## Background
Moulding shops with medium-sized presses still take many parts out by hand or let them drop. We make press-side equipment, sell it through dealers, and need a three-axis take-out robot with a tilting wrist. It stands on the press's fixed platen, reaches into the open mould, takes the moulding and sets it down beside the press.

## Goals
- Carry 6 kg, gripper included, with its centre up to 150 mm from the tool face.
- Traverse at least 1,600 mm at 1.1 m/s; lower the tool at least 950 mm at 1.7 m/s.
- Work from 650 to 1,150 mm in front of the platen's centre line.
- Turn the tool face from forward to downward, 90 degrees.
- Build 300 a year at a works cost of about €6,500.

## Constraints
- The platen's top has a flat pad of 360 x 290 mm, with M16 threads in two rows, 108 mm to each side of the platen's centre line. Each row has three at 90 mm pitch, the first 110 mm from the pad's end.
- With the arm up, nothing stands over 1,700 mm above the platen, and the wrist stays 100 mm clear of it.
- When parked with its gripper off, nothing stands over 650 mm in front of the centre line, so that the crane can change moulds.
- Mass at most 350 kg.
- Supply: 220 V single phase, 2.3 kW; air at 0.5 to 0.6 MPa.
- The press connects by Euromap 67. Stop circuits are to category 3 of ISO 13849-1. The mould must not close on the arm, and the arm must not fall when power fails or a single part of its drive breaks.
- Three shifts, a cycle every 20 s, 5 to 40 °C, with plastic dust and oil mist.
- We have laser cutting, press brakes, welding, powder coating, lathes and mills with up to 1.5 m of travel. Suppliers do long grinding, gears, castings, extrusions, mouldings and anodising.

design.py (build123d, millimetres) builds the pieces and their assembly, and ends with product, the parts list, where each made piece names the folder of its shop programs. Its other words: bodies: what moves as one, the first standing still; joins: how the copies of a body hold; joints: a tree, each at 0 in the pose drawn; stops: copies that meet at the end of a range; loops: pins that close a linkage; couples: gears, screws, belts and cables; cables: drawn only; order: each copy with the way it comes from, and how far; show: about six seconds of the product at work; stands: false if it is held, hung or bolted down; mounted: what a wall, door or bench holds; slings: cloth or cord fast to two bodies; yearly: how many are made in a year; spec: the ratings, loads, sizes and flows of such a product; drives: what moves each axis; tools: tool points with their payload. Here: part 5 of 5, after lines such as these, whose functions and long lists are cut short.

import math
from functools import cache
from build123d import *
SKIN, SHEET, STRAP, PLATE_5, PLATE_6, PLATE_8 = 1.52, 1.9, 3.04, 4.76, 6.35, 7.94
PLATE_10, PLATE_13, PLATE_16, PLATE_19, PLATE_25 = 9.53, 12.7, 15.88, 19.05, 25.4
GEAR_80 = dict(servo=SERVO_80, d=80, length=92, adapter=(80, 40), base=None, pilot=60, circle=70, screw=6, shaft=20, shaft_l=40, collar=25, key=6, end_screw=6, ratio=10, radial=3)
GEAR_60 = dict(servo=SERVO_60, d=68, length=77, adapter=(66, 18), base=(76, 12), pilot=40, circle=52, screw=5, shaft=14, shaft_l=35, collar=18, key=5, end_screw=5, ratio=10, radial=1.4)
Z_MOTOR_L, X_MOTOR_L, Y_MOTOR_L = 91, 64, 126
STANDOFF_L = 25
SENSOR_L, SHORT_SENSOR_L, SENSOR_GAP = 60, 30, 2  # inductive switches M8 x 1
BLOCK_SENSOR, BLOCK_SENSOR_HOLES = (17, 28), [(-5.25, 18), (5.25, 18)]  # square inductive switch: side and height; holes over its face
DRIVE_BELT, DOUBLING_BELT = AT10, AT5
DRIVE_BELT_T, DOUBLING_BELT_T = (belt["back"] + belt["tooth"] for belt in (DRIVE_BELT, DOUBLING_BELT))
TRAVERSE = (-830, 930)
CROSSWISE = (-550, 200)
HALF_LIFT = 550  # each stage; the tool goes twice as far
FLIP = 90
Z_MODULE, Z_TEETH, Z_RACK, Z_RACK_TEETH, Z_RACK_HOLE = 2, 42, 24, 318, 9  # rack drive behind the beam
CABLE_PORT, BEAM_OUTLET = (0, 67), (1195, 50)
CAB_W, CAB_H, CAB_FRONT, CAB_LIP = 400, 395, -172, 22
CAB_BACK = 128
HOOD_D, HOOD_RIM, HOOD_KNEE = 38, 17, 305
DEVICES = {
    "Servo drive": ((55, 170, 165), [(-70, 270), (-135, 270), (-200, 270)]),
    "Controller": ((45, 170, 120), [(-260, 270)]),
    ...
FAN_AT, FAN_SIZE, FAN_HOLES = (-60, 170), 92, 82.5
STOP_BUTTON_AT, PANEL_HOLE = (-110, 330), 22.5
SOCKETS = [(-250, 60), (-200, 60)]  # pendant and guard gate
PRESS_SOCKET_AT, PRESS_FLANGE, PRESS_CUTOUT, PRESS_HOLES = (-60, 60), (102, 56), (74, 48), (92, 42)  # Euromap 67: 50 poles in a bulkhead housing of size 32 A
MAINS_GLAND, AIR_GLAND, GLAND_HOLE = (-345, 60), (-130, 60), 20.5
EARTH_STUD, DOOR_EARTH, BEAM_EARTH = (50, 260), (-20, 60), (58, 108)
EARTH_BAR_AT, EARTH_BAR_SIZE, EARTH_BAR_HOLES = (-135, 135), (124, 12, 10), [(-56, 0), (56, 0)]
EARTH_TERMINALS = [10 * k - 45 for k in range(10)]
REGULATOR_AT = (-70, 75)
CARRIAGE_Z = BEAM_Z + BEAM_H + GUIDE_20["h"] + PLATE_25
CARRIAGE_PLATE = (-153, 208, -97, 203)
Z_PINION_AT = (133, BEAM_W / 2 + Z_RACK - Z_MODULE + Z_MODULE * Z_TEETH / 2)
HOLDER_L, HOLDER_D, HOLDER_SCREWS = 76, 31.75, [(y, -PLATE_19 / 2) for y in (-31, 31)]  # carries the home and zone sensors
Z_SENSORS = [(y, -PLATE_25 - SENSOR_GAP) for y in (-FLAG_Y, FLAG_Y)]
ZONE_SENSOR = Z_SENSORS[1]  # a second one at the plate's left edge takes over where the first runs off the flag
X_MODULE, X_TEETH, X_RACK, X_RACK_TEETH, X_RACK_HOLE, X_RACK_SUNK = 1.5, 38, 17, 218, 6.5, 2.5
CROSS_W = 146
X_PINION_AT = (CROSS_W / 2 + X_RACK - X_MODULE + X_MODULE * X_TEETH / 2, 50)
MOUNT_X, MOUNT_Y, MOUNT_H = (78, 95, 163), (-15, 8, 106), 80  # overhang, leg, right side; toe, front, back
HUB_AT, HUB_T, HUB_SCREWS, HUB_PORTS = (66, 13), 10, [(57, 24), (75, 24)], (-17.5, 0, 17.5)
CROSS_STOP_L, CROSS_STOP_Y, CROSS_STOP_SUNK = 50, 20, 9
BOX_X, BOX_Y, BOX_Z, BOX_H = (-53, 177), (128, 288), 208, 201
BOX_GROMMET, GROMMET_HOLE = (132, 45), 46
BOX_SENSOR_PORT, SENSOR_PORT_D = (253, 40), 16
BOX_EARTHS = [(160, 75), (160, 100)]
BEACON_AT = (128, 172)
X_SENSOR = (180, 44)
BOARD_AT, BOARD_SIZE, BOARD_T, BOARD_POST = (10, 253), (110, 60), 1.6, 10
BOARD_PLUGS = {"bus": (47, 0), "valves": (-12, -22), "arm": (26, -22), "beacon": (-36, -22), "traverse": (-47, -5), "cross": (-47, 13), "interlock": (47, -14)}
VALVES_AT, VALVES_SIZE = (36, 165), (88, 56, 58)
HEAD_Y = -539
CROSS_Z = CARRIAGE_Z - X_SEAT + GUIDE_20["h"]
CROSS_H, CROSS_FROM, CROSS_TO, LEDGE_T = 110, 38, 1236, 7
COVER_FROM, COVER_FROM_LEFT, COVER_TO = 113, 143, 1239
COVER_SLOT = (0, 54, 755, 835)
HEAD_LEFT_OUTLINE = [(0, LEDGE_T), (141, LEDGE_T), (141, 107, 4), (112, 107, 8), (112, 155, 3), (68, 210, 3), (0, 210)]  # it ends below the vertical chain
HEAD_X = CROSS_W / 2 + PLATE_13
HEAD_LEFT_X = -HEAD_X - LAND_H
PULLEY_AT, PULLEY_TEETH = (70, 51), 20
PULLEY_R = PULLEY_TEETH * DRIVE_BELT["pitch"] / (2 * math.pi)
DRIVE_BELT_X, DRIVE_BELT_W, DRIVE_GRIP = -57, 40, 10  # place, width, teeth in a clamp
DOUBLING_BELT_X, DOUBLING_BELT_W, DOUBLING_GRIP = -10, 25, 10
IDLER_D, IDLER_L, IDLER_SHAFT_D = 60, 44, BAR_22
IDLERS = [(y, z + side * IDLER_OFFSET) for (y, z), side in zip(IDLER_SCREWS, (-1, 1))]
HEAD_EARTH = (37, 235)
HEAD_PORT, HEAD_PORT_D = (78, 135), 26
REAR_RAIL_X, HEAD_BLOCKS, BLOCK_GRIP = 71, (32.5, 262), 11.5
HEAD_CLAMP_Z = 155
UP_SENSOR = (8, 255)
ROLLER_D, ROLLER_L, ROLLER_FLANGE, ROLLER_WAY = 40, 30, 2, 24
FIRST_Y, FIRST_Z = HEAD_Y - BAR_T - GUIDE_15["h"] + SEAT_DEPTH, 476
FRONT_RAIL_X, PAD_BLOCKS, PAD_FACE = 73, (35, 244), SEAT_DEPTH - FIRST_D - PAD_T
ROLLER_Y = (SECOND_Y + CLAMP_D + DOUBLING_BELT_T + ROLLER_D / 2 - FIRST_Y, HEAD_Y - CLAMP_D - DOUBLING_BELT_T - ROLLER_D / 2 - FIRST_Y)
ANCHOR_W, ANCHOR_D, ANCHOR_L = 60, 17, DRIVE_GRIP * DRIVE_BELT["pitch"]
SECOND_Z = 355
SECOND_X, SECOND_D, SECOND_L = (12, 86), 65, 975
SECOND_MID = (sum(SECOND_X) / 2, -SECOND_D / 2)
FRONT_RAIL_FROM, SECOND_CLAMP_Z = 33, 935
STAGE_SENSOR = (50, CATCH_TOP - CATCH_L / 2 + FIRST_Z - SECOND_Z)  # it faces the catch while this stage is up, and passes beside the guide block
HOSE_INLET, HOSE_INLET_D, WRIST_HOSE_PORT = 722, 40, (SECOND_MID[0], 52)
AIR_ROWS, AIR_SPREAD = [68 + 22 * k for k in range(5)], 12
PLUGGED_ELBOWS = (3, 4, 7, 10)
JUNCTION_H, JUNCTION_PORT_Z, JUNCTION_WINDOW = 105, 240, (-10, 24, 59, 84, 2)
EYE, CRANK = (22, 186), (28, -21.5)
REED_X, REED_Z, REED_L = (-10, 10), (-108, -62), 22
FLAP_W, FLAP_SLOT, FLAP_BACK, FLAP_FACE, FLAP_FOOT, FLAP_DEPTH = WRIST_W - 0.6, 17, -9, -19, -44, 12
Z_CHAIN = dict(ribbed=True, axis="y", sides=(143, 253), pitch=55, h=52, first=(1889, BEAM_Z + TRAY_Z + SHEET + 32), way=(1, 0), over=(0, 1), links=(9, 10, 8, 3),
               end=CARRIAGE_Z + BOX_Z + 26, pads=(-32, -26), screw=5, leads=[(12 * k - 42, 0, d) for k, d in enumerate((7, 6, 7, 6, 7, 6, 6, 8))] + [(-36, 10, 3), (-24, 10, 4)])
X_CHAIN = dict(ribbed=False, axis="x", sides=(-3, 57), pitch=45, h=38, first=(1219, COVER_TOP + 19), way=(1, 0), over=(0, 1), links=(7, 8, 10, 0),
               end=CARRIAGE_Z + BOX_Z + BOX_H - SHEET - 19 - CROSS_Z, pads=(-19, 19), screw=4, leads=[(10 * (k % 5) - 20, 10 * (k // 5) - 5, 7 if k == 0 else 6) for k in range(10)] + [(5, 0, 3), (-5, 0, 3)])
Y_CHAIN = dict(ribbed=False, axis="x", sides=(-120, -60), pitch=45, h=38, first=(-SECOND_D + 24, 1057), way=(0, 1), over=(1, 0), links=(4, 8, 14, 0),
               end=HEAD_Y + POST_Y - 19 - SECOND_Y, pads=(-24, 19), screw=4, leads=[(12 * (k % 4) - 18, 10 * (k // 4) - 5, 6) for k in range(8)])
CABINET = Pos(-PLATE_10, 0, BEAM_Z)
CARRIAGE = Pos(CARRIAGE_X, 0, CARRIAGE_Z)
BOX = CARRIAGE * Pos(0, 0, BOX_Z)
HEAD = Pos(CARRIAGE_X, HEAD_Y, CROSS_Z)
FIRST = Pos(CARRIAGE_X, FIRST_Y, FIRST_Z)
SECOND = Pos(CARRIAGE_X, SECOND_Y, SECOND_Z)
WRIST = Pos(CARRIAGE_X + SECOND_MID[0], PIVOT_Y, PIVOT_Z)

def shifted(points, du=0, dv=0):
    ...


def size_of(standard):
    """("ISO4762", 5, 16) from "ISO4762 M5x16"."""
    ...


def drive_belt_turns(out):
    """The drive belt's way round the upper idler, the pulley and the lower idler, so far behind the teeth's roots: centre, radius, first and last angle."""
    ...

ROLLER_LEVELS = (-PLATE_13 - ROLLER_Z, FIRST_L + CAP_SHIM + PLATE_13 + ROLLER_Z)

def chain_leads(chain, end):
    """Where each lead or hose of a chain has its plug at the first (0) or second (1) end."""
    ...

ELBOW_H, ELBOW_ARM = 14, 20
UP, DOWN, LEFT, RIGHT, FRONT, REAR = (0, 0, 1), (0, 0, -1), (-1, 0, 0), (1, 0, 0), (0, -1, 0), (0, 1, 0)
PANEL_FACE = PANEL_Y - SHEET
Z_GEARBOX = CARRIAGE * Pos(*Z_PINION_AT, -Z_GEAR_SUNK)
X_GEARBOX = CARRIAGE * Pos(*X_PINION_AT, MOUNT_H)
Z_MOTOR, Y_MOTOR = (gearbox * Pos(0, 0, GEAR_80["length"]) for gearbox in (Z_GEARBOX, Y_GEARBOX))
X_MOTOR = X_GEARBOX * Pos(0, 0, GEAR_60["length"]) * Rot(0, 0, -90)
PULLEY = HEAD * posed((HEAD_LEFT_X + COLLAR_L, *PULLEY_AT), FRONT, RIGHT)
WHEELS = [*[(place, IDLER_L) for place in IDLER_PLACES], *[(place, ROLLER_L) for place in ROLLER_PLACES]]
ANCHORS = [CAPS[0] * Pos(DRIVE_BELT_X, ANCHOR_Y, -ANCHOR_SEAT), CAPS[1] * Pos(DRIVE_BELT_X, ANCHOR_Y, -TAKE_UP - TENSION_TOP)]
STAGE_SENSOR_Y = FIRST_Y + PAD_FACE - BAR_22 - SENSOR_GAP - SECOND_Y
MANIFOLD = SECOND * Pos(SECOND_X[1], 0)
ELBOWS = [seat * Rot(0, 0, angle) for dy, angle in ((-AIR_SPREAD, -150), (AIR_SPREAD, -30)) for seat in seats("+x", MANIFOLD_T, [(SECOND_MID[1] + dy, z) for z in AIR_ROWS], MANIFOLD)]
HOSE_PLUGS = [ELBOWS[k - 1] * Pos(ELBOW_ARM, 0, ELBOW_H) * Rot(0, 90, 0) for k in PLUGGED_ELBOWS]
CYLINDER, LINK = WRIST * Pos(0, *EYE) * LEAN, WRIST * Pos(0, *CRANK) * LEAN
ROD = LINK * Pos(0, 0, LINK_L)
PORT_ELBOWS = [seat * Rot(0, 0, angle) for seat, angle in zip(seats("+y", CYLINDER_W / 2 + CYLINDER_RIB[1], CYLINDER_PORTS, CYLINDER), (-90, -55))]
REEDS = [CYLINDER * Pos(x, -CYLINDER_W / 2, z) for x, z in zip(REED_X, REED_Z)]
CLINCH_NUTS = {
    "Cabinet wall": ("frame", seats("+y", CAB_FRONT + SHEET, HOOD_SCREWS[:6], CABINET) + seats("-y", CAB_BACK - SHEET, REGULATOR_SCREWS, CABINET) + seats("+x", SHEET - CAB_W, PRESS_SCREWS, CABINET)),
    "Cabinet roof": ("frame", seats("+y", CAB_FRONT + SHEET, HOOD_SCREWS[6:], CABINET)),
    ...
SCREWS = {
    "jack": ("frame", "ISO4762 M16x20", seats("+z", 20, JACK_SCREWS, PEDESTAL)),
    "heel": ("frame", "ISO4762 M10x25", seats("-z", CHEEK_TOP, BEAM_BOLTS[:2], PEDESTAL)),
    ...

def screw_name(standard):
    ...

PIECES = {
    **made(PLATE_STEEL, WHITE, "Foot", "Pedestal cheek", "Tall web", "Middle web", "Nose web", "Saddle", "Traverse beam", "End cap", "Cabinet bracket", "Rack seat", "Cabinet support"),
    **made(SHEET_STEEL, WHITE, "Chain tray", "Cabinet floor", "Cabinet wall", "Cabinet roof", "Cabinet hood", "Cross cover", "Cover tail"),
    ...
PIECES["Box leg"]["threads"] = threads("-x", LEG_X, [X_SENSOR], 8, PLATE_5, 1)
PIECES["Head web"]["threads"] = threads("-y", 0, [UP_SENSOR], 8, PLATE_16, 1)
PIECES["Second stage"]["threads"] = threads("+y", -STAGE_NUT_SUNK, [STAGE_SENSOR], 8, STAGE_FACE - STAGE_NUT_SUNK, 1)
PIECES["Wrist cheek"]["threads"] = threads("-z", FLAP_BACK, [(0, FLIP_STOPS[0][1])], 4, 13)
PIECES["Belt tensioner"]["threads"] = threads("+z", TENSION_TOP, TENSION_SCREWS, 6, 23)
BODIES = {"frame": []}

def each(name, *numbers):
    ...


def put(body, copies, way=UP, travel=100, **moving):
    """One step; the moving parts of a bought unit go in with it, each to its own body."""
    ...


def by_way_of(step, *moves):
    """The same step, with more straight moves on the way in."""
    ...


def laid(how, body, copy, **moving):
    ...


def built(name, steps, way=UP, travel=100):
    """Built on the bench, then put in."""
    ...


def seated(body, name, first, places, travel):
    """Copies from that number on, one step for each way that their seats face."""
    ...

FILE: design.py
def screwed(*sets):
    steps = []
    for name in sets:
        body, size, places = SCREWS[name]
        earlier = list(SCREWS.values())[:list(SCREWS).index(name)]
        steps += seated(body, screw_name(size), 1 + sum(len(seats_) for _, other, seats_ in earlier if other == size), places, size_of(size)[2] + 1)
    return steps


CLINCHED_IN = [sheet for sheet, (_, places) in CLINCH_NUTS.items() for _ in places]


def clinched(sheet):
    body, places = CLINCH_NUTS[sheet]
    return seated(body, "Clinch nut", 1 + CLINCHED_IN.index(sheet), places, 4)


def gearbox_in(body, size, k, axis, output, way):
    return put(body, each(f"Gearbox {size}", k), way, 50, **{f"{axis}_rotor": each(f"Gearbox {size} input", k), output: each(f"Gearbox {size} output", k)})


def motor_in(body, axis, way):
    return put(body, [f"{axis.upper()} motor-1", f"{axis.upper()} encoder-1"], way, 40, **{f"{axis}_rotor": [f"{axis.upper()} motor shaft-1"]})


def wheel_on(body, k, wheel, travel):
    """An idler or a roller takes its two bearings, slides onto its pin from the left, and is clipped."""
    bearings = [put(body, each("Roller bearing inner", n), side, 10, **{f"roller_{k}": each("Roller bearing outer", n)}) for n, side in ((2 * k - 1, RIGHT), (2 * k, LEFT))]
    return [*built(f"roller {k}", [put(f"roller {k}", [wheel]), *bearings], LEFT, travel), put(body, each("Roller clip", k), FRONT, 25)]


def earthed(body, name, way, *numbers):
    return [*screwed(f"{name} earth"), put(body, each("Lock washer M4", *numbers), way, 12), put(body, each("Earth nut", *numbers), way, 12)]


def through(steps, *moves):
    """A group that comes in by more than one straight move."""
    return [*steps[:-1], by_way_of(steps[-1], *moves)]


WHEEL_NAMES = [*each("Idler", 1, 2), *each("Roller", 1, 2, 3, 4)]
ALONG_ROD = tuple(-CYLINDER.z_axis.direction)
FRAME_STEPS = [
    put("frame", each("Foot")), put("frame", each("Pedestal cheek", 1, 2)), put("frame", [*each("Tall web", 1, 2), "Middle web-1", "Nose web-1"], UP, 280),
    put("frame", each("Saddle")), put("frame", each("Beam dowel", 1, 2), UP, 20), *screwed("jack"),
    *built("beam", [put("frame", each("Traverse beam")), put("frame", each("End cap"), RIGHT), put("frame", each("Cabinet bracket"), LEFT), put("frame", each("Rack seat"), REAR)]),
    by_way_of(*screwed("heel"), (-250, 0, 0)), *screwed("beam", "beam plug"), put("frame", each("Rail dowel", *range(1, 6)), UP, 12),
    put("frame", each("Z rail", 1, 2)), *screwed("z rails"), put("carriage", each("Block 20", 1, 2, 3, 4), RIGHT, 1390),
    put("frame", each("Z rack")), put("frame", ["Home flag-1", "Limit flag-1", "Zone flag-1"]), put("frame", ["Chain tray-1", "Beam grommet-1"], REAR), *screwed("z racks", "flags", "tray"),
    put("frame", each("Stop block", 1, 2, 3, 4)), *screwed("stops"), put("frame", each("Bumper", 1, 2), RIGHT, 10), put("frame", each("Bumper", 3, 4), LEFT, 10),
]
CARRIAGE_STEPS = [
    *built("carriage", [
        put("carriage", each("Carriage plate")), put("carriage", each("Block 20", 5, 6, 7, 8)), *screwed("x blocks"), gearbox_in("carriage", 80, 1, "z", "z_pinion", UP), *screwed("z gearbox"),
        put("z pinion", each("Z pinion"), DOWN, 40), put("z pinion", each("Z end washer"), DOWN, 10), *screwed("z pinion"), motor_in("carriage", "z", UP), *screwed("z motor", "z collet"),
        put("carriage", each("Cross stop")), *screwed("middle stop", "carriage plug"), put("carriage", each("Buffer", 1, 2), REAR, 12), put("carriage", each("Traverse sensor", 3), LEFT, 10), *screwed("zone sensor"),
        put("carriage", each("Sensor holder"), RIGHT, 10), *screwed("holder"), put("carriage", each("Traverse sensor", 1, 2), RIGHT, 10), *screwed("z sensors")]),
    *screwed("z blocks"),
]
CROSS_STEPS = [
    *built("crosswise beam", [
        put("cross", each("Cross beam")), put("cross", ["X rail-1", "Short X rail-1"], DOWN), put("cross", each("X rack")), *screwed("x rails", "x rack"),
        put("cross", each("Cross stop", 3), DOWN), *screwed("front stop"), put("cross", each("Buffer", 3, 4), REAR, 12), put("cross", each("Sensor target"), LEFT), *screwed("x target"),
        put("cross", each("Standoff", *range(1, 9)), UP, 10),
        *built("lift drive", [put("cross", each("Left head plate")), put("cross", each("Head grommet"), LEFT, 20), gearbox_in("cross", 80, 2, "y", "pulley", LEFT), *screwed("y gearbox"),
                              put("pulley", each("Drive pulley"), RIGHT, 40), put("pulley", each("Z end washer", 2), RIGHT, 10), *screwed("pulley")], LEFT, 70),
        *screwed("left plate"),
        *[step for k in (1, 2) for step in through(built(f"idler {k}", [put("cross", each("Idler shaft", k)), *wheel_on("cross", k, WHEEL_NAMES[k - 1], 55)], RIGHT, 14), (0, -60, 0))],
        put("cross", each("Head web"), RIGHT, 20), *screwed("web"), put("cross", each("Right head plate"), RIGHT, 30), *screwed("right plate", "head earth"),
        put("cross", each("Lock washer M6"), LEFT, 15), put("cross", each("Nut M6"), LEFT, 15), motor_in("cross", "y", LEFT), *screwed("y motor", "y collet"),
        put("cross", each("Bar dowel", 1, 2), FRONT, 15), *built("block bar", [put("cross", each("Block bar")), put("cross", each("Block 15", 1, 2), FRONT, 10), *screwed("head blocks")], FRONT, 20), *screwed("block bar"),
        put("cross", each("Chain post"), UP, 60), *screwed("post"), put("cross", each("Sensor", 2), FRONT, 70), put("cross", each("Sensor nut", 2), FRONT, 45),
        *built("cross cover", [put("cross", each("Cross cover")), put("cross", each("Cover tail"), REAR, 150), put("cross", each("Cover trim"), UP, 5)], UP, 140), *screwed("cover")], FRONT, 820),
    put("cross", each("Cross stop", 2), DOWN, 20), *screwed("rear stop"),
    *built("crosswise drive", [
        put("carriage", each("Drive mount")), gearbox_in("carriage", 60, 1, "x", "x_pinion", UP), *screwed("x gearbox"), put("x pinion", each("X pinion"), DOWN, 80), put("x pinion", each("X end washer"), DOWN, 40),
        *screwed("x pinion"), motor_in("carriage", "x", UP), *screwed("x motor", "x collet"), put("carriage", each("Sensor hub"), RIGHT, 10), *screwed("hub")], UP, 170),
    *screwed("mount toe", "mount back"), put("carriage", each("Box stand"), RIGHT, 50), *screwed("stand foot"),
    *built("carriage box", [
        put("carriage", each("Carriage box")), *clinched("Carriage box"), put("carriage", each("Board standoff", 1, 2, 3, 4), DOWN, 12), *earthed("carriage", "box", RIGHT, 3, 4),
        put("carriage", ["Chain shelf-1", "Box leg-1"], DOWN, 20), by_way_of(put("carriage", each("Valve island"), UP, 12), (0, 160, 0)), *screwed("box", "valves"),
        by_way_of(put("carriage", each("IO board"), UP, 4), (0, 70, 0)), *screwed("board"), put("carriage", each("Motor grommet"), FRONT, 10),
        put("carriage", each("Sensor grommet"), LEFT, 10), by_way_of(put("carriage", each("Floor grommet"), UP, 12), (0, 100, 0)),
        put("carriage", ["Beacon base-1", "Beacon lens-1"], UP, 20), put("carriage", each("Beacon nut"), DOWN, 15)], UP, 220),
    *screwed("stand top", "leg"), put("carriage", each("Sensor"), LEFT, 20), put("carriage", each("Sensor nut"), LEFT, 50),
]
WRIST_STEPS = [
    put("second", each("Wrist base")),
    *built("cylinder", [
        put("cylinder", each("Cylinder eye")), put("cylinder", each("Pivot bush", 3), RIGHT, 15), put("cylinder", ["Cylinder-1", *each("Reed switch", 1, 2)], ALONG_ROD, 20, rod=each("Piston rod")),
        *screwed("cylinder"), *seated("cylinder", "Throttle elbow", 1, PORT_ELBOWS, 10), *screwed("rod stud"), put("rod", each("Wrist link"), ALONG_ROD, 15)], DOWN, 40),
    put("second", each("Eye pin"), RIGHT, 60), put("second", each("Wrist cheek"), LEFT, 10), put("second", each("Wrist cheek", 2), RIGHT, 10), put("second", each("Wrist bridge"), FRONT, 20), *screwed("cheeks", "bridge"),
    put("second", each("Wrist buffer", 1, 2), FRONT, 20),
    *built("flap", [put("flap", each("Flap")), put("flap", each("Pivot bush"), LEFT, 15), put("flap", each("Pivot bush", 2), RIGHT, 15), put("flap", each("Tool plate"), FRONT, 10),
                    put("flap", each("Tool rest"), DOWN, 10), *screwed("tool plate", "tool rest")], FRONT, 60),
    put("flap", each("Crank pin"), RIGHT, 50), put("second", each("Pivot pin"), RIGHT, 75), put("second", each("Pivot clip"), FRONT, 15),
    put("second", each("Stop nut", 1, 2), DOWN, 10), put("second", each("Wrist buffer", 3, 4), DOWN, 20),
]
SECOND_STEPS = [
    put("second", each("Second stage")), put("second", ["Y rail-2", "Belt clamp-1"], REAR, 20), put("second", each("Stage sensor"), REAR, 35), put("second", each("Sensor nut", 3), REAR, 10),
    put("second", each("Stage lid"), UP, 10), put("second", each("Chain wing"), FRONT, 10), put("second", each("Hose grommet"), LEFT, 10), *screwed("front rail", "second clamp", "lid", "wing"),
    *built("manifold", [put("second", each("Air manifold")), put("second", each("Hose nipple", *range(1, 6)), LEFT, 10), *screwed("air plugs"), put("second", each("Elbow", *range(1, 11)), RIGHT, 10),
                        *seated("second", "Hose plug", 1, HOSE_PLUGS, 16)], RIGHT, 25),
    put("second", each("Junction box"), RIGHT, 10), *screwed("manifold"),
]
ARM_STEPS = [
    *built("telescope", [
        put("first", each("First stage")), put("first", ["Y rail-1", "Sensor target-2", *each("Lift stop", 1, 2)], REAR, 20), *screwed("rear rail", "up target", "lift stops"),
        put("first", each("Lift bumper"), UP, 12), put("first", each("Lift bumper", 2), DOWN, 12),
        *built("block pad", [put("first", each("Block pad")), put("first", [*each("Block 15", 3, 4), "Catch-1"], FRONT, 10), *screwed("pad blocks", "catch"), put("first", each("Buffer", 5, 6), UP, 12)], FRONT, 20),
        *screwed("pad"), *through(built("second stage", SECOND_STEPS, UP, 380), (0, -100, 0)), *built("wrist", WRIST_STEPS, DOWN, 30), *screwed("wrist base")], UP, 340),
    by_way_of(put("cross", each("Head stop"), UP, 100), (0, 80, 0)), *screwed("head stop"),
    *built("lower cap", [put("first", each("Lower cap")), put("first", each("Roller bracket"), DOWN, 10), *screwed("lower bracket")], DOWN, 70), *screwed("lower cap"),
    put("first", each("Cap shim", 1, 2), UP, 5),
    *built("upper cap", [put("first", each("Upper cap")), put("first", each("Roller bracket", 2), UP, 10), *screwed("upper bracket"), put("first", each("Nut M6", 2, 3), DOWN, 10),
                         put("first", each("Belt tensioner"), DOWN, 20), *screwed("tensioner")], UP, 170),
    *[step for k in range(1, 5) for step in built(f"roller pin {k}", [put("first", each("Roller pin", k)), *wheel_on("first", k + 2, WHEEL_NAMES[k + 1], 40)], LEFT, 15)],
    put("first", each("Pin washer", 1, 2, 3, 4), RIGHT, 10), *screwed("roller pins"),
    laid("wound", "first", "Doubling belt-1"), *screwed("upper cap"),  # the belt is slipped on with the cap let down; the cap is then jacked up and shimmed
    put("cross", each("Head clamp"), LEFT, 50), put("cross", each("Belt plate"), LEFT, 50), put("second", each("Belt plate", 2), LEFT, 50), *screwed("head belt", "second belt"),
    put("first", each("Belt anchor"), LEFT, 60), *screwed("anchor"),
    laid("threaded", "cross", "Drive belt-1", first=each("Drive belt end", 1, 2)), by_way_of(put("first", each("Anchor plate"), REAR, 4), (0, 0, -110)),
    put("first", each("Anchor plate", 2), REAR, 10), *screwed("anchor plates"),
    *built("motor guard", [put("cross", each("Motor guard")), *clinched("Motor guard")], LEFT, 260), *screwed("guard"), put("cross", each("Guard cover"), UP, 20), *screwed("guard cover"),
]
CABINET_STEPS = [
    put("frame", each("Cabinet support"), DOWN, 30), *screwed("support"),
    *built("cabinet", [put("frame", each("Cabinet floor")), put("frame", each("Cabinet wall"), UP, 10), *clinched("Cabinet wall"), put("frame", each("Panel standoff", 1, 2, 3, 4), REAR, 27),
                       *built("cabinet roof", [put("frame", each("Cabinet roof")), *clinched("Cabinet roof")], UP, 30)], LEFT, 50),
    *screwed("cabinet floor", "cabinet"), by_way_of(put("frame", each("Nut M8", 1, 2, 3, 4), LEFT, 40), (0, -250, 0)), *screwed("beam earth"), *earthed("frame", "wall", LEFT, 1),
    by_way_of(put("frame", each("Cabinet grommet"), LEFT, 70), (0, -250, 0)),
    *built("panel", [put("frame", each("Mounting panel")), *clinched("Mounting panel"), put("frame", [f"{name}-{k}" for name, (_, places) in DEVICES.items() for k in range(1, len(places) + 1)], FRONT, 20),
                     put("frame", each("Earth bar"), FRONT, 20), *screwed("devices", "earth bar")], FRONT, 300),
    *screwed("panel"), by_way_of(put("frame", each("Fan"), RIGHT, 30), (0, -200, 0)), *screwed("fan"), put("frame", each("Stop button"), LEFT, 45), put("frame", each("Panel nut M22"), RIGHT, 42),
    put("frame", [*each("Socket", 1, 2), *each("Gland", 1, 2), "Air regulator-1"], REAR, 25), put("frame", [*each("Panel nut M22", 2, 3), *each("Gland nut", 1, 2)], FRONT, 22),
    put("frame", each("Press socket"), LEFT, 20), *screwed("regulator", "press socket"),
]
CLOSING_STEPS = [
    # The chains come harnessed, and are bent into place link by link
    laid("threaded", "carriage", "Z chain-1"), laid("threaded", "carriage", "X chain-1"), laid("threaded", "cross", "Y chain-1"),
    *screwed("z chain, tray", "z chain, shelf", "x chain, beam", "x chain, box", "y chain, post", "y chain, wing"), put("frame", each("Nut M5", 1, 2), DOWN, 10), put("second", each("Nut M4", 1, 2), REAR, 10),
    put("carriage", each("Box hood"), UP, 210), *screwed("box hood"), *built("door", [put("frame", each("Cabinet hood")), *earthed("frame", "door", RIGHT, 2)], FRONT, 20), *screwed("hood"),
]

# ================================================================ leads, hoses and belts
BEND = 3.3  # in diameters
DATUMS = {"frame": CABINET, "carriage": BOX, "cross": HEAD, "second": SECOND}
POWER, SIGNAL, EARTH, BLACK_HOSE, BLUE, YELLOW = "#17181a rubber", "#26272b rubber", "#7fb52a plastic", "black plastic", "#2a86d6 plastic", "#e3c326 plastic"


def lead(body, d, finish, *corners, ends_on=None):
    """A lead or hose along those corners, about the datum of its body, with each corner rounded."""
    points = [DATUMS[body].position + Vector(corner) for corner in corners]
    ways = [(b - a).normalized() for a, b in zip(points, points[1:])]
    through = [(points[0], ways[0])]
    for corner, into, out in zip(points[1:], ways, ways[1:]):
        back = BEND * d * math.tan(math.radians(into.get_angle(out)) / 2)
        through += [(corner - into * back, into), (corner + out * back, out)]
    through.append((points[-1], ways[-1]))
    route = [[body, point, way] for k, (point, way) in enumerate(through) if not k or (point - through[k - 1][0]).dot(way) > 0.5]
    route[-1][0] = ends_on or body
    return {"d": d, "finish": finish, "through": route}


def plugs(chain, end, drawn_in, body):
    return [tuple(p + drawn_in.position - DATUMS[body].position) for p in chain_leads(chain, end)]


def arch(d, finish, start, level, end):
    """From one terminal in the cabinet to another, by way of that height."""
    return lead("frame", d, finish, start, (*start[:2], level), (*end[:2], level), end)


def terminal(name, dx, y, top=False, k=0):
    (_, high, _), places = DEVICES[name]
    return places[k][0] + dx, y, places[k][1] + (high / 2 if top else -high / 2)


def front_of(name, dx, z):
    (_, _, deep), places = DEVICES[name]
    return places[0][0] + dx, PANEL_FACE - deep, z


EARTH_Y = PANEL_FACE - 7


def from_earth_bar(k, level, top=False):
    x, half = EARTH_BAR_AT[0] + EARTH_TERMINALS[k], EARTH_BAR_SIZE[2] / 2
    return [(x, EARTH_Y, EARTH_BAR_AT[1] + (half if top else -half)), (x, EARTH_Y, level)]


def earth_leads():
    (mains_x, low), stud_l, drives = MAINS_GLAND, size_of(SCREWS["wall earth"][1])[2], terminal("Servo drive", 0, 0)[2]
    supply, door = terminal("Power supply", -25, EARTH_Y), (HOOD_RIM - CAB_W + stud_l, CAB_FRONT + DOOR_EARTH[0], DOOR_EARTH[1])
    return [lead("frame", 3, EARTH, *way) for way in (
        [*from_earth_bar(1, 80), (mains_x + 25, EARTH_Y, 80), (mains_x, EARTH_Y, low), (mains_x, CAB_BACK + 24, low)],
        *[from_earth_bar(k, drives, top=True) for k in (0, 6, 9)],
        [*from_earth_bar(2, 90), (supply[0] - 12, EARTH_Y, 90), (supply[0] - 12, EARTH_Y, supply[2] + 15), (*supply[:2], supply[2] + 15)],
        [*from_earth_bar(3, 20), (-150, CAB_FRONT + 25, 20), (door[0] + 25, CAB_FRONT + 25, 20), (door[0] + 25, *door[1:]), door],
        [*from_earth_bar(7, 100), (-25, EARTH_Y, 100), (-25, *BEAM_EARTH), (-SHEET - 2.75, *BEAM_EARTH)],
        [*from_earth_bar(8, 114), (-28, EARTH_Y, 114), (-28, EARTH_Y, EARTH_STUD[1]), (-28, *EARTH_STUD), (-stud_l, *EARTH_STUD)])]

def stop_leads():
    """What the safety relay watches, and what it cuts."""
    (button_y, button_z), (press_y, press_z), inside = STOP_BUTTON_AT, PRESS_SOCKET_AT, CAB_BACK - 20
    x, (pendant, gate), poles = DEVICES["Safety relay"][1][0][0], SOCKETS, 15 - CAB_W
    torque_off = [terminal("Safety relay", 0, 60, top=True), *[terminal("Servo drive", dx, 60, True, k) for k in (2, 1, 0) for dx in (-15, 15)]]
    permit = front_of("Interlock relay", 0, 125)
    return [
        *[lead("frame", 4, SIGNAL, (40 - CAB_W, button_y, button_z + dz), (x, button_y, button_z + dz), (x, front_of("Safety relay", 0, 0)[1] + 1.5, button_z + dz)) for dz in (-4, 4)],
        lead("frame", 5, SIGNAL, terminal("Safety relay", 0, 8), (x, 8, pendant[1] - 4), (pendant[0], 8, pendant[1] - 4), (pendant[0], inside, pendant[1] - 4)),
        lead("frame", 5, SIGNAL, terminal("Safety relay", 0, 0), (x, 0, 42), (gate[0], 0, 42), (gate[0], 60, gate[1]), (gate[0], inside, gate[1])),
        lead("frame", 5, SIGNAL, terminal("Safety relay", 0, -8), (x, -8, press_z + 14), (x, press_y + 15, press_z + 14), (poles, press_y + 15, press_z + 14)),
        *[lead("frame", 4, SIGNAL, terminal("Safety relay", 0, y), (x, y, terminal("Contactor", 0, y, top=True)[2])) for y in (25, 33)],
        *[arch(5, SIGNAL, torque_off[k], 378, torque_off[k + 1]) for k in (0, 2, 4)],
        arch(4, SIGNAL, terminal("Safety relay", 0, 4, top=True), 372, terminal("Controller", -10, 4, top=True)),
        lead("frame", 5, SIGNAL, permit, (permit[0], press_y, permit[2]), (permit[0], press_y, press_z + 6), (poles, press_y, press_z + 6)),
        lead("frame", 4, SIGNAL, terminal("Interlock relay", -5, 60, top=True), terminal("Controller", 15, 60)),
    ]


def cabinet_leads():
    (mains_x, low), (press_y, press_z), pendant, fan_x = MAINS_GLAND, PRESS_SOCKET_AT, SOCKETS[0], SHEET - CAB_W + 13
    bus = [terminal("Controller", 0, -10, top=True), *[terminal("Servo drive", dx, -10, True, k) for k in (2, 1, 0) for dx in (-10, 10)]]
    press = terminal("Controller", -12, -8)
    return [
        lead("frame", 10, POWER, (mains_x, CAB_BACK + 24, low), (mains_x, 60, low), terminal("Breaker", 0, 60)),
        *[arch(3.6, POWER, terminal("Breaker", 0, y, top=True), 232, terminal("Contactor", 0, y, top=True)) for y in (45, 55)],
        lead("frame", 5, POWER, terminal("Breaker", 5, 70, top=True), terminal("Power supply", -15, 70)),
        *[arch(6, POWER, terminal("Contactor", 0, 75 - 13 * k), 110, terminal("Servo drive", 0, 75 - 13 * k, k=k)) for k in range(3)],
        arch(4, SIGNAL, terminal("Power supply", -10, 46, top=True), 384, terminal("Controller", -10, 46, top=True)),
        arch(4, SIGNAL, terminal("Power supply", 10, 32, top=True), 372, terminal("Safety relay", 0, 32, top=True)),
        *[arch(2, finish, terminal("Power supply", -10, y), 229, (fan_x, y - 22, FAN_AT[1] + FAN_SIZE / 2)) for y, finish in ((-8, "red plastic"), (-12, SIGNAL))],
        *[arch(5, SIGNAL, bus[k], 378, bus[k + 1]) for k in (0, 2, 4)],
        lead("frame", 6, SIGNAL, terminal("Controller", 10, 20), (pendant[0], 20, pendant[1] + 4), (pendant[0], CAB_BACK - 20, pendant[1] + 4)),
        lead("frame", 10, SIGNAL, press, (*press[:2], press_z - 10), (press[0], press_y - 20, press_z - 10), (15 - CAB_W, press_y - 20, press_z - 10)),
        *earth_leads(), *stop_leads(),
    ]


def beam_leads():
    """From the drives, the controller, the regulator, the earth bar and the interlock relay through the beam's hollow to the traverse chain."""
    found, (air_x, air_z), outlet = [], AIR_GLAND, BEAM_OUTLET[0] + PLATE_10
    for k, (plug, (_, _, d)) in enumerate(zip(plugs(Z_CHAIN, 0, Pos(), "frame"), Z_CHAIN["leads"])):
        y, dz = (9 * (k % 3 - 1), 9 * (k // 3 - 1)) if k < 9 else (-18, 0)
        high, low = CABLE_PORT[1] + dz, BEAM_OUTLET[1] + dz
        if k < 7:
            source = terminal("Controller", 5, y) if k == 6 else terminal("Servo drive", 20 * (k % 2) - 10, y, k=k // 2)
            start = [source, (*source[:2], high)]
        elif k == 7:
            start = [(REGULATOR_AT[0] - 20, 160, 75), (-187, 160, 75), (-187, 218, air_z), (air_x, 218, air_z), (air_x, y, air_z), (-50, y, high)]
        else:
            source = from_earth_bar(4, high)[0] if k == 8 else terminal("Interlock relay", 0, 38)
            start = [source, (*source[:2], high), (source[0], y, high)]
        found.append(lead("frame", d, {7: BLUE, 8: EARTH}.get(k, POWER), *start, (outlet - 200, y, high), (outlet - 100, y, low), (outlet - y, y, low), (outlet - y, plug[1], low), (plug[0] - 60, *plug[1:]), plug))
    return found


def carriage_leads():
    z, x = plugs(Z_CHAIN, 1, Pos(), "carriage"), plugs(X_CHAIN, 1, HEAD, "carriage")
    board = {name: (*shifted([at], *BOARD_AT)[0], BOARD_POST + BOARD_T) for name, at in BOARD_PLUGS.items()}
    above = lambda name, level: (*board[name][:2], level)
    to_chain = lambda j, y, level: [(x[j][0], y, level), (x[j][0], y, x[j][2]), x[j]]
    (gx, gz), (mx, my), (nx, ny), valve_top = BOX_GROMMET, X_PINION_AT, Z_PINION_AT, SHEET + VALVES_SIZE[2]
    x_motor, z_motor = (place.position.Z - BOX.position.Z for place in (X_MOTOR, Z_MOTOR))
    x_power, x_signal, z_power, z_signal = x_motor + 19, x_motor + X_MOTOR_L + 8, z_motor + 19, z_motor + Z_MOTOR_L + 8
    sensor_x, (port_y, port_z), hub_z = CARRIAGE_PLATE[1] + HOLDER_D + BLOCK_SENSOR[0] / 2, BOX_SENSOR_PORT, HUB_AT[1] - BOX_Z
    studs, zone = [(BOX_X[0] + size_of(SCREWS["box earth"][1])[2], *at) for at in BOX_EARTHS], (CARRIAGE_PLATE[0] - BLOCK_SENSOR[0] / 2, ZONE_SENSOR[0])
    into_hub = lambda k: [(x, HUB_AT[0] + HUB_PORTS[k], hub_z) for x in (205, MOUNT_X[2] + HUB_T + 9)]
    return [
        lead("carriage", 7, POWER, z[0], (gx + 6, z[0][1], gz - 5), (gx + 6, 100, gz - 3), (198, 75, 15), (200, my, x_power), (mx + 44, my, x_power)),
        lead("carriage", 6, SIGNAL, z[1], (gx - 6, z[1][1], gz + 3), (gx - 6, 90, gz + 7), (192, 72, gz + 14), (192, my, x_signal), (mx + 42, my, x_signal)),
        *[lead("carriage", 7 - j, POWER, z[2 + j], (105, *z[2 + j][1:]), (105, z[2 + j][1], 100 + 10 * j), *to_chain(j, 150, 100 + 10 * j)) for j in (0, 1)],
        lead("carriage", 7, POWER, z[4], (nx + 7, 216, z[4][2]), (nx + 7, 216, -15), (nx + 7, 232, -60), (nx + 7, 232, z_power), (nx + 7, ny + 54, z_power)),
        lead("carriage", 6, SIGNAL, z[5], (nx - 6, 223, z[5][2]), (nx - 6, 223, z_signal), (nx - 6, ny + 52, z_signal)),
        lead("carriage", 6, SIGNAL, z[6], (150, *z[6][1:]), (100, board["bus"][1], 45), above("bus", 45), board["bus"]),
        lead("carriage", 8, BLUE, z[7], (73, z[7][1], 20), (73, VALVES_AT[1] + VALVES_SIZE[1] / 2, 13)),
        lead("carriage", 3, EARTH, z[8], (92, *z[8][1:]), (92, z[8][1], studs[0][2]), (92, 138, studs[0][2]), (-25, 138, studs[0][2]), (-25, *studs[0][1:]), studs[0]),
        lead("carriage", 3, EARTH, studs[1], (-20, *studs[1][1:]), (-20, studs[1][1], 122), *to_chain(11, 184, 122)),
        lead("carriage", 4, SIGNAL, z[9], (155, *z[9][1:]), (100, board["interlock"][1] - 10, z[9][2]), above("interlock", z[9][2]), board["interlock"]),
        lead("carriage", 6, SIGNAL, board["arm"], above("arm", 75), *to_chain(2, 176, 105)),
        lead("carriage", 3, SIGNAL, board["arm"], above("arm", 85), *to_chain(10, 184, 115)),
        *[lead("carriage", 6, BLACK_HOSE if j < 5 else YELLOW if j % 2 else BLUE, (vx, vy, valve_top), (vx, vy, 85), *to_chain(j, vy, 140))
          for j, (vx, vy) in enumerate([(VALVES_AT[0] + 21, 172), (VALVES_AT[0] + 35, 172), *[(VALVES_AT[0] + 14 * k - 35, 160) for k in range(5)]], 3)],
        lead("carriage", 5, SIGNAL, board["valves"], above("valves", 45), (board["valves"][0], VALVES_AT[1] + VALVES_SIZE[1] / 2 - 2, 45)),
        lead("carriage", 4, SIGNAL, board["beacon"], above("beacon", 70), (*BEACON_AT, 140), (*BEACON_AT, BOX_H + 14)),
        *[lead("carriage", 3, SIGNAL, (sensor_x, y, face + BLOCK_SENSOR[1] - BOX_Z), (sensor_x, y, hub_z), *into_hub(k)) for k, (y, face) in enumerate(Z_SENSORS)],
        lead("carriage", 4, SIGNAL, board["traverse"], above("traverse", gz + 14), (gx, 215, gz + 14), (gx, 108, gz + 14), (205, 100, gz - 10), (205, 100, hub_z + 60), *into_hub(2)),
        lead("carriage", 3, SIGNAL, board["cross"], above("cross", port_z + 12), (BOX_X[0] + 5, port_y - 3, port_z), (-146, port_y - 3, port_z), (-146, port_y - 3, 3 - BOX_Z), (-146, zone[1] + 50, 3 - BOX_Z),
             (*zone, 25 - BOX_Z), (*zone, ZONE_SENSOR[1] + BLOCK_SENSOR[1] - BOX_Z)),
        lead("carriage", 3, SIGNAL, board["cross"], above("cross", port_z), (BOX_X[0] + 5, port_y + 3, port_z), (-152, port_y + 3, port_z), (-152, X_SENSOR[0], X_SENSOR[1] - BOX_Z),
             (-CROSS_W / 2 - STRAP - SENSOR_GAP - SENSOR_L, X_SENSOR[0], X_SENSOR[1] - BOX_Z)),
    ]


def cross_leads():
    """From the crosswise chain under the cover to the head."""
    x, y, found = plugs(X_CHAIN, 0, HEAD, "cross"), plugs(Y_CHAIN, 1, SECOND, "cross"), []
    motor = HEAD_LEFT_X - GEAR_80["length"]
    for j, ((px, py, pz), (_, out, d)) in enumerate(zip(x, X_CHAIN["leads"])):
        lane, level = px - 20, CROSS_H + STANDOFF_L / 2 - out
        start = [(px, py, pz), (px, COVER_SLOT[3] + 10, pz), (px, COVER_SLOT[2] + 15, level), (lane, COVER_SLOT[2] - 55, level)]
        if j < 2:
            socket, top = ((motor - 19, PULLEY_AT[0] + 5), 54) if j == 0 else ((motor - Y_MOTOR_L - 8, PULLEY_AT[0]), 52)
            end = [(lane, COVER_FROM + 5, level), (lane, HEAD_PORT[0] + 4 - 5 * j, 130 + 10 * j), (*socket, 130 + 10 * j), (*socket, PULLEY_AT[1] + top)]
        elif j < 10:
            (qx, qy, qz), over = y[j - 2], HEAD_LEFT_OUTLINE[-1][1] + 6 + 4 * ((j - 2) % 4)
            end = [(lane, qy, level), (lane, qy, over), (qx, qy, over), (qx, qy, qz)]
        elif j == 10:
            end = [(lane, 52, level), (UP_SENSOR[0], 52, UP_SENSOR[1]), (UP_SENSOR[0], FIRST_Y - HEAD_Y + STRAP + SENSOR_GAP + SENSOR_L, UP_SENSOR[1])]
        else:
            end = [(lane, 60, level), (40, 60, 190), (40, *HEAD_EARTH), (HEAD_X - size_of(SCREWS["head earth"][1])[2], *HEAD_EARTH)]
        found.append(lead("cross", d, EARTH if j == 11 else SIGNAL if j < 3 or j == 10 else BLACK_HOSE if j < 5 else YELLOW if j % 2 else BLUE, *start, *end))
    return found


def arm_leads():
    """From the vertical chain behind the wing's windows and down the second stage's hollow."""
    (middle, depth), wall, rear, found = SECOND_MID, SECOND_X[1], WRIST_HOSE_PORT[1], []
    mouths = [tuple((elbow * Pos(ELBOW_ARM, 0, ELBOW_H)).position - SECOND.position) for elbow in PORT_ELBOWS]
    for k, (px, py, pz) in enumerate(plugs(Y_CHAIN, 0, SECOND, "second")):
        lane, y, level = 28 + 6 * (k % 4), depth + (5 if k < 4 else -5), HOSE_INLET + 7 * (k % 4) - 9
        start = [(px, py, pz), (px, py, pz - 25), (-25, y, level), (lane, y, level)]
        lane -= 6  # they pass to the left of the stage sensor
        if k == 0:
            end = [(lane, y, JUNCTION_PORT_Z + 60), (middle, depth, JUNCTION_PORT_Z), (wall, depth, JUNCTION_PORT_Z)]
        elif k == 1:
            end = [(lane, y, rear + 90), (middle - 4, y, rear), (middle - 4, 20, rear), (*mouths[0][:2], mouths[0][2] + 18), mouths[0]]
        elif k == 2:
            end = [(lane, y, rear + 90), (middle + 4, y, rear), (middle + 4, 22, rear), (68, 20, 5), (72, mouths[1][1], mouths[1][2] + 16), mouths[1]]
        else:
            end = [(lane, y, AIR_ROWS[k - 3] + 40), (lane, depth, AIR_ROWS[k - 3]), (wall - 4, depth, AIR_ROWS[k - 3])]
        found.append(lead("second", 6, SIGNAL if k == 0 else BLACK_HOSE if k < 3 else BLUE if k % 2 == 0 else YELLOW, *start, *end, ends_on="cylinder" if k in (1, 2) else None))
    for side, reed in zip((-1, 1), REEDS):
        x, y, top = (reed * Pos(0, 2, REED_L)).position - SECOND.position
        found.append(lead("second", 2.5, SIGNAL, (wall, depth + 4 * side, JUNCTION_PORT_Z), (60, depth + 4 * side, JUNCTION_PORT_Z), (60, depth + 18 * side, JUNCTION_PORT_Z - 35), (40, depth + 18 * side, rear + 25),
                          (28, depth + 1.5 * side, rear), (2, depth + 1.5 * side, rear), (2, depth - 25, -5), (10, -SECOND_D - 4, -24 + 2 * side), (x, y - 10, top + 16), (x, y, top), ends_on="cylinder"))
    (x, z), tip = STAGE_SENSOR, STAGE_SENSOR_Y - SHORT_SENSOR_L
    found.append(lead("second", 2.5, SIGNAL, (x, tip, z), (x, tip - 14, z), (x + 4, depth, JUNCTION_PORT_Z + 4.5), (wall, depth, JUNCTION_PORT_Z + 4.5)))
    return found


def strand(d, finish, x, path):
    return {"d": d, "finish": finish, "through": [[body, HEAD.position + Vector(x, *at), (0, *way)] for body, at, way in path]}


def round_wheel(body, centre, radius, angles, hand):
    return [(body, (centre[0] + radius * math.cos(a), centre[1] + radius * math.sin(a)), (-hand * math.sin(a), hand * math.cos(a))) for a in map(math.radians, angles)]


def drive_runs(out):
    """The drive belt's two free runs, each from its anchor to its idler."""
    run, (low, high) = IDLERS[0][0] - IDLER_D / 2 - DRIVE_BELT["back"] + out, (place.position.Z - CROSS_Z for place in ANCHORS)
    return [[("first", (run, high - ANCHOR_L / 2), (0, -1)), ("cross", (run, IDLERS[1][1]), (0, -1))], [("cross", (run, IDLERS[0][1]), (0, -1)), ("first", (run, low + ANCHOR_L / 2), (0, -1))]]


def drive_cord():
    """The drive belt's steel cord, from the tensioner round one idler, the pulley and the other idler to the anchor."""
    upper, lower = drive_runs(DRIVE_BELT["cord"])
    wrap = [point for centre, r, first, last in drive_belt_turns(DRIVE_BELT["cord"]) for point in round_wheel("cross", centre, r, [first + (last - first) * k / 4 for k in range(5)], math.copysign(1, last - first))]
    wrap[7] = ("pulley", *wrap[7][1:])
    return strand(0.6, "steel", DRIVE_BELT_X, [upper[0], *wrap, lower[1]])


def doubling_cord():
    """The doubling belt's steel cord, from the head's clamp over the upper rollers to the second stage's."""
    r, (front, rear), top = ROLLER_D / 2 + DOUBLING_BELT["tooth"] + DOUBLING_BELT["cord"], (y + FIRST_Y - HEAD_Y for y in ROLLER_Y), ROLLER_LEVELS[1] + FIRST_Z - CROSS_Z
    return strand(0.6, "steel", DOUBLING_BELT_X, [("cross", (rear + r, HEAD_CLAMP_Z), (0, 1)), *round_wheel("first", (rear, top), r, (0, 45, 90), 1), *round_wheel("first", (front, top), r, (90, 135, 180), 1),
                                                  ("second", (front - r, SECOND_Z + SECOND_CLAMP_Z - CROSS_Z), (0, -1))])


def hinge(name, on, place, axis, **more):
    return {"name": name, "type": "hinge", "on": on, "moves": name, "at": place.position, "axis": axis, **more}


def slide(name, on, moves, place, axis, travel):
    return {"name": name, "type": "slide", "on": on, "moves": moves, "at": place.position, "axis": axis, "range": travel}


def geared(rotor, output, size, k, gear):
    return {"follows": rotor, "drive": output, "ratio": gear["ratio"], "between": [f"Gearbox {size} input-{k}", f"Gearbox {size} output-{k}"], "unit": True}


def servo_drive(joint, axis, newton_metres, gear, radius, **more):
    force = round(newton_metres * gear["ratio"] * GEAR_EFFICIENCY / radius * 1000)
    return {"joint": joint, "by": [f"{axis} motor-1", f"{axis} motor shaft-1"], "rated": force, "peak": 3 * force, "speed": round(MOTOR_RPM / 60 / gear["ratio"] * 2 * math.pi * radius), **more}


def welded(*names):
    return [[names[0], other, "weld"] for other in names[1:]]


MOTOR_RPM, GEAR_EFFICIENCY, PAYLOAD = 3000, 0.97, 6
# The lift's drive limits its current to this pull. The belt is tensioned to 950 N, so that neither run goes slack in a stop by the brake
BELT_PULL = 1050
# The crosswise drive limits its current to this push, which its gearbox's shaft can bear as far out as the pinion's teeth
CROSS_PUSH = 550
Z_PITCH_R, X_PITCH_R = Z_MODULE * Z_TEETH / 2, X_MODULE * X_TEETH / 2
WEBS, CHEEKS = [*each("Tall web", 1, 2), "Middle web-1", "Nose web-1"], each("Pedestal cheek", 1, 2)

product = {
    "name": "Three-axis servo take-out robot",
    "yearly": 300,
    "pieces": PIECES,
    "bodies": BODIES,
    "joins": [
        *welded("Foot-1", *CHEEKS, *WEBS[:2]), *welded(CHEEKS[0], *WEBS), *welded(CHEEKS[1], *WEBS), *welded("Saddle-1", *CHEEKS, *WEBS),
        *welded("Traverse beam-1", "End cap-1", "Cabinet bracket-1", "Rack seat-1"), *welded("Cabinet wall-1", "Cabinet floor-1", "Cabinet roof-1"), *welded("Cross cover-1", "Cover tail-1"),
        *[[dowel, "Saddle-1", "press"] for dowel in each("Beam dowel", 1, 2)], *[[dowel, "Right head plate-1", "press"] for dowel in each("Bar dowel", 1, 2)],
        *[[dowel, "Traverse beam-1", "press"] for dowel in each("Rail dowel", *range(1, 6))],
        *[[f"Clinch nut-{k}", f"{sheet}-1", "press"] for k, sheet in enumerate(CLINCHED_IN, 1)],
        *[[post, f"{sheet}-1", "press"] for name, sheet in (("Panel standoff", "Cabinet wall"), ("Board standoff", "Carriage box")) for post in each(name, 1, 2, 3, 4)],
        *[[f"Roller bearing outer-{n}", WHEEL_NAMES[(n - 1) // 2], "press"] for n in range(1, 13)],
        *[[f"Hose plug-{n}", f"Elbow-{k}", "press"] for n, k in enumerate(PLUGGED_ELBOWS, 1)],
        ["Z motor shaft-1", "Gearbox 80 input-1", "clamp"], ["Y motor shaft-1", "Gearbox 80 input-2", "clamp"], ["X motor shaft-1", "Gearbox 60 input-1", "clamp"],
        *[[bush, "Flap-1", "press"] for bush in each("Pivot bush", 1, 2)], ["Crank pin-1", "Flap-1", "press"], ["Pivot bush-3", "Cylinder eye-1", "press"], ["Eye pin-1", "Wrist base-1", "press"],
    ],
    "joints": [
        # The servo axes' ranges are the controller's; buffers stand a little beyond each end
        slide("traverse", "frame", "carriage", CARRIAGE, RIGHT, TRAVERSE),
        slide("crosswise", "carriage", "cross", CARRIAGE * Pos(0, CROSS_STOP_Y, CROSS_Z - CARRIAGE_Z), REAR, CROSSWISE),
        slide("lift", "cross", "first", FIRST * Pos(REAR_RAIL_X, 0, 150), DOWN, (0, HALF_LIFT)),
        slide("telescope", "first", "second", SECOND * Pos(FRONT_RAIL_X, 0, 250), DOWN, (0, HALF_LIFT)),
        {**hinge("flap", "second", WRIST, RIGHT, range=(0, FLIP)), "name": "flip"},
        hinge("cylinder", "second", CYLINDER, RIGHT),
        slide("rod", "cylinder", "rod", ROD, tuple(CYLINDER.z_axis.direction), (0, round(math.dist(EYE, CRANK) - math.dist(EYE, (-CRANK[1], CRANK[0])), 1))),
        hinge("z pinion", "carriage", Z_GEARBOX, UP), hinge("z rotor", "carriage", Z_MOTOR, UP),
        hinge("x pinion", "carriage", X_GEARBOX, UP), hinge("x rotor", "carriage", X_MOTOR, UP),
        hinge("pulley", "cross", PULLEY, RIGHT), hinge("y rotor", "cross", Y_MOTOR, RIGHT),
        *[hinge(f"roller {k}", "cross" if k < 3 else "first", place, RIGHT) for k, (place, _) in enumerate(WHEELS, 1)],
    ],
    "loops": [{"between": ["flap", "rod"], "at": LINK.position, "axis": RIGHT}],
    "couples": [
        {"follows": "z pinion", "drive": "traverse", "ratio": -math.degrees(1 / Z_PITCH_R), "between": ["Z pinion-1", "Z rack-1"]},
        {"follows": "x pinion", "drive": "crosswise", "ratio": -math.degrees(1 / X_PITCH_R), "between": ["X pinion-1", "X rack-1"]},
        {"follows": "pulley", "drive": "lift", "ratio": -math.degrees(1 / PULLEY_R), "cable": True},
        {"follows": "telescope", "drive": "lift", "ratio": 1, "cable": True},
        geared("z rotor", "z pinion", 80, 1, GEAR_80), geared("x rotor", "x pinion", 60, 1, GEAR_60), geared("y rotor", "pulley", 80, 2, GEAR_80),
    ],
    "stops": [{"joint": "flip", "at": 0, "between": ["Flap-1", "Wrist buffer-1"]}, {"joint": "flip", "at": FLIP, "between": ["Tool plate-1", "Wrist buffer-3"]}],
    "slings": [["Z chain-1", "carriage", "frame"], ["X chain-1", "carriage", "cross"], ["Y chain-1", "cross", "second"]],
    "drives": [
        servo_drive("traverse", "Z", 2.39, GEAR_80, Z_PITCH_R), servo_drive("crosswise", "X", 1.27, GEAR_60, X_PITCH_R, peak=CROSS_PUSH), servo_drive("lift", "Y", 2.39, GEAR_80, PULLEY_R, brake=True, peak=BELT_PULL),
        {"joint": "flip", "by": ["Cylinder-1", "Piston rod-1"], "rated": 13.5, "peak": 16, "speed": 180},  # at 5 and 6 bar, lifting from 90 degrees; upright it holds 17 and 20
    ],
    "tools": [{"on": "Tool plate-1", "at": (WRIST * Pos(0, FLAP_FACE - PLATE_10)).position, "payload_kg": PAYLOAD}],
    # Supply 220 V 16 A, single phase: mains cord, gland, breaker.
    # Earth: the cord's core ends on the earth bar; a wire each goes on to the three drives, the power supply, the wall, the door, the beam and, through the chains, the carriage box and the head.
    # Rail 220 V 16 A, switched: breaker, two single cores of 2.5 mm2 to the contactor, a 6 lead to each of the three drives.
    # Rail 24 V 5 A: breaker, power supply; it feeds the controller, the fan, the safety relay and, by the bus lead, the I/O board.
    # Rail 24 V 2 A, switched by the safety relay: the contactor's coil, both torque-off inputs of each drive, and the lift's brake by way of its drive's brake output.
    # Stop circuit, two channels: the cabinet's button, the pendant's, the press's and the guard gate in series to the safety relay, which reads the contactor's mirror contact and is reset at the pendant.
    # When it drops, the drives lose torque and supply, their dynamic brakes short the windings, and the lift's brake falls.
    # Each drive is the 750 W size; the X motor's is set to that motor's rated current, and its peak is limited to CROSS_PUSH.
    # Z motor (4.8 A, 15 A peak) and encoder: drive 3, leads 7 and 6 through the beam and the Z chain, down through the box's floor.
    # X motor (2.8 A, 9 A peak) and encoder: drive 1, leads 7 and 6 through the beam and the Z chain, out through the grommet.
    # Y motor (4.8 A, 15 A peak), 24 V brake (0.5 A, two cores of the motor lead) and encoder: drive 2, through the Z chain and the X chain to the head.
    # I/O board (24 V 1 A, RS-485): outputs for the six valves and the beacon; inputs for the vacuum switch, the crosswise sensor, the home and both zone sensors and, through the X chain, the arm-up sensor.
    # The home sensor also reads the limit flag; on that flag, or if the home flag comes early or too fast, the controller stops the traverse with the drive's peak force.
    # Junction box on the arm: the stage sensor, the wrist's two reed switches and the tool's, by one 6 lead through the Y chain and the X chain to the I/O board.
    # Press interlock: the arm-up, stage and zone signals cross the board as plain tracks, and a 4 lead in the Z chain takes them to the interlock relay, whose contacts lie in the press's enable.
    # The press may close once both stages are up, or while either zone sensor is on its flag; the controller checks these contacts in each cycle.
    # Pendant, guard gate and press (Euromap 67): a socket each, with leads to the safety relay and the controller. The robot works inside the press's guard fence.
    # Air 6 bar: regulator, 8 hose through the beam and the Z chain to the valves; seven 6 hoses through the X and Y chains, five to the manifold and two to the wrist.
    "cables": [
        *cabinet_leads(), *beam_leads(), *carriage_leads(), *cross_leads(), *arm_leads(),
        *[strand(DRIVE_BELT_T, "black rubber", DRIVE_BELT_X + (DRIVE_BELT_W - DRIVE_BELT_T) * (k / 8 - 0.5), run) for run in drive_runs(DRIVE_BELT["back"] - DRIVE_BELT_T / 2) for k in range(9)], drive_cord(), doubling_cord(),
    ],
    "order": [*FRAME_STEPS, *CARRIAGE_STEPS, *CROSS_STEPS, *ARM_STEPS, *CABINET_STEPS, *CLOSING_STEPS],
    "show": [
        {"move": {"traverse": -700, "crosswise": -50}, "seconds": 1}, {"move": {"lift": 400}, "seconds": 0.7}, {"move": {"crosswise": -250}, "seconds": 0.5}, {"move": {"crosswise": -50}, "seconds": 0.5},
        {"move": {"lift": 0}, "seconds": 0.7}, {"move": {"traverse": 400, "crosswise": 150, "flip": FLIP}, "seconds": 1.4}, {"move": {"lift": 300}, "seconds": 0.6}, {"move": {"lift": 0, "flip": 0}, "seconds": 0.7},
    ],
    "stands": False,
    "mounted": ["Foot-1"],
    "spec": {
        "grams": 300000,
        "volts": 220, "watts": 2300,
        "flows": [{"of": "air", "bar": 6, "bore": 2.4, "in": (MANIFOLD * Pos(-8, SECOND_MID[1], AIR_ROWS[0])).position, "out": (ELBOWS[0] * Pos(ELBOW_ARM - 3, 0, ELBOW_H)).position}],
    },
}
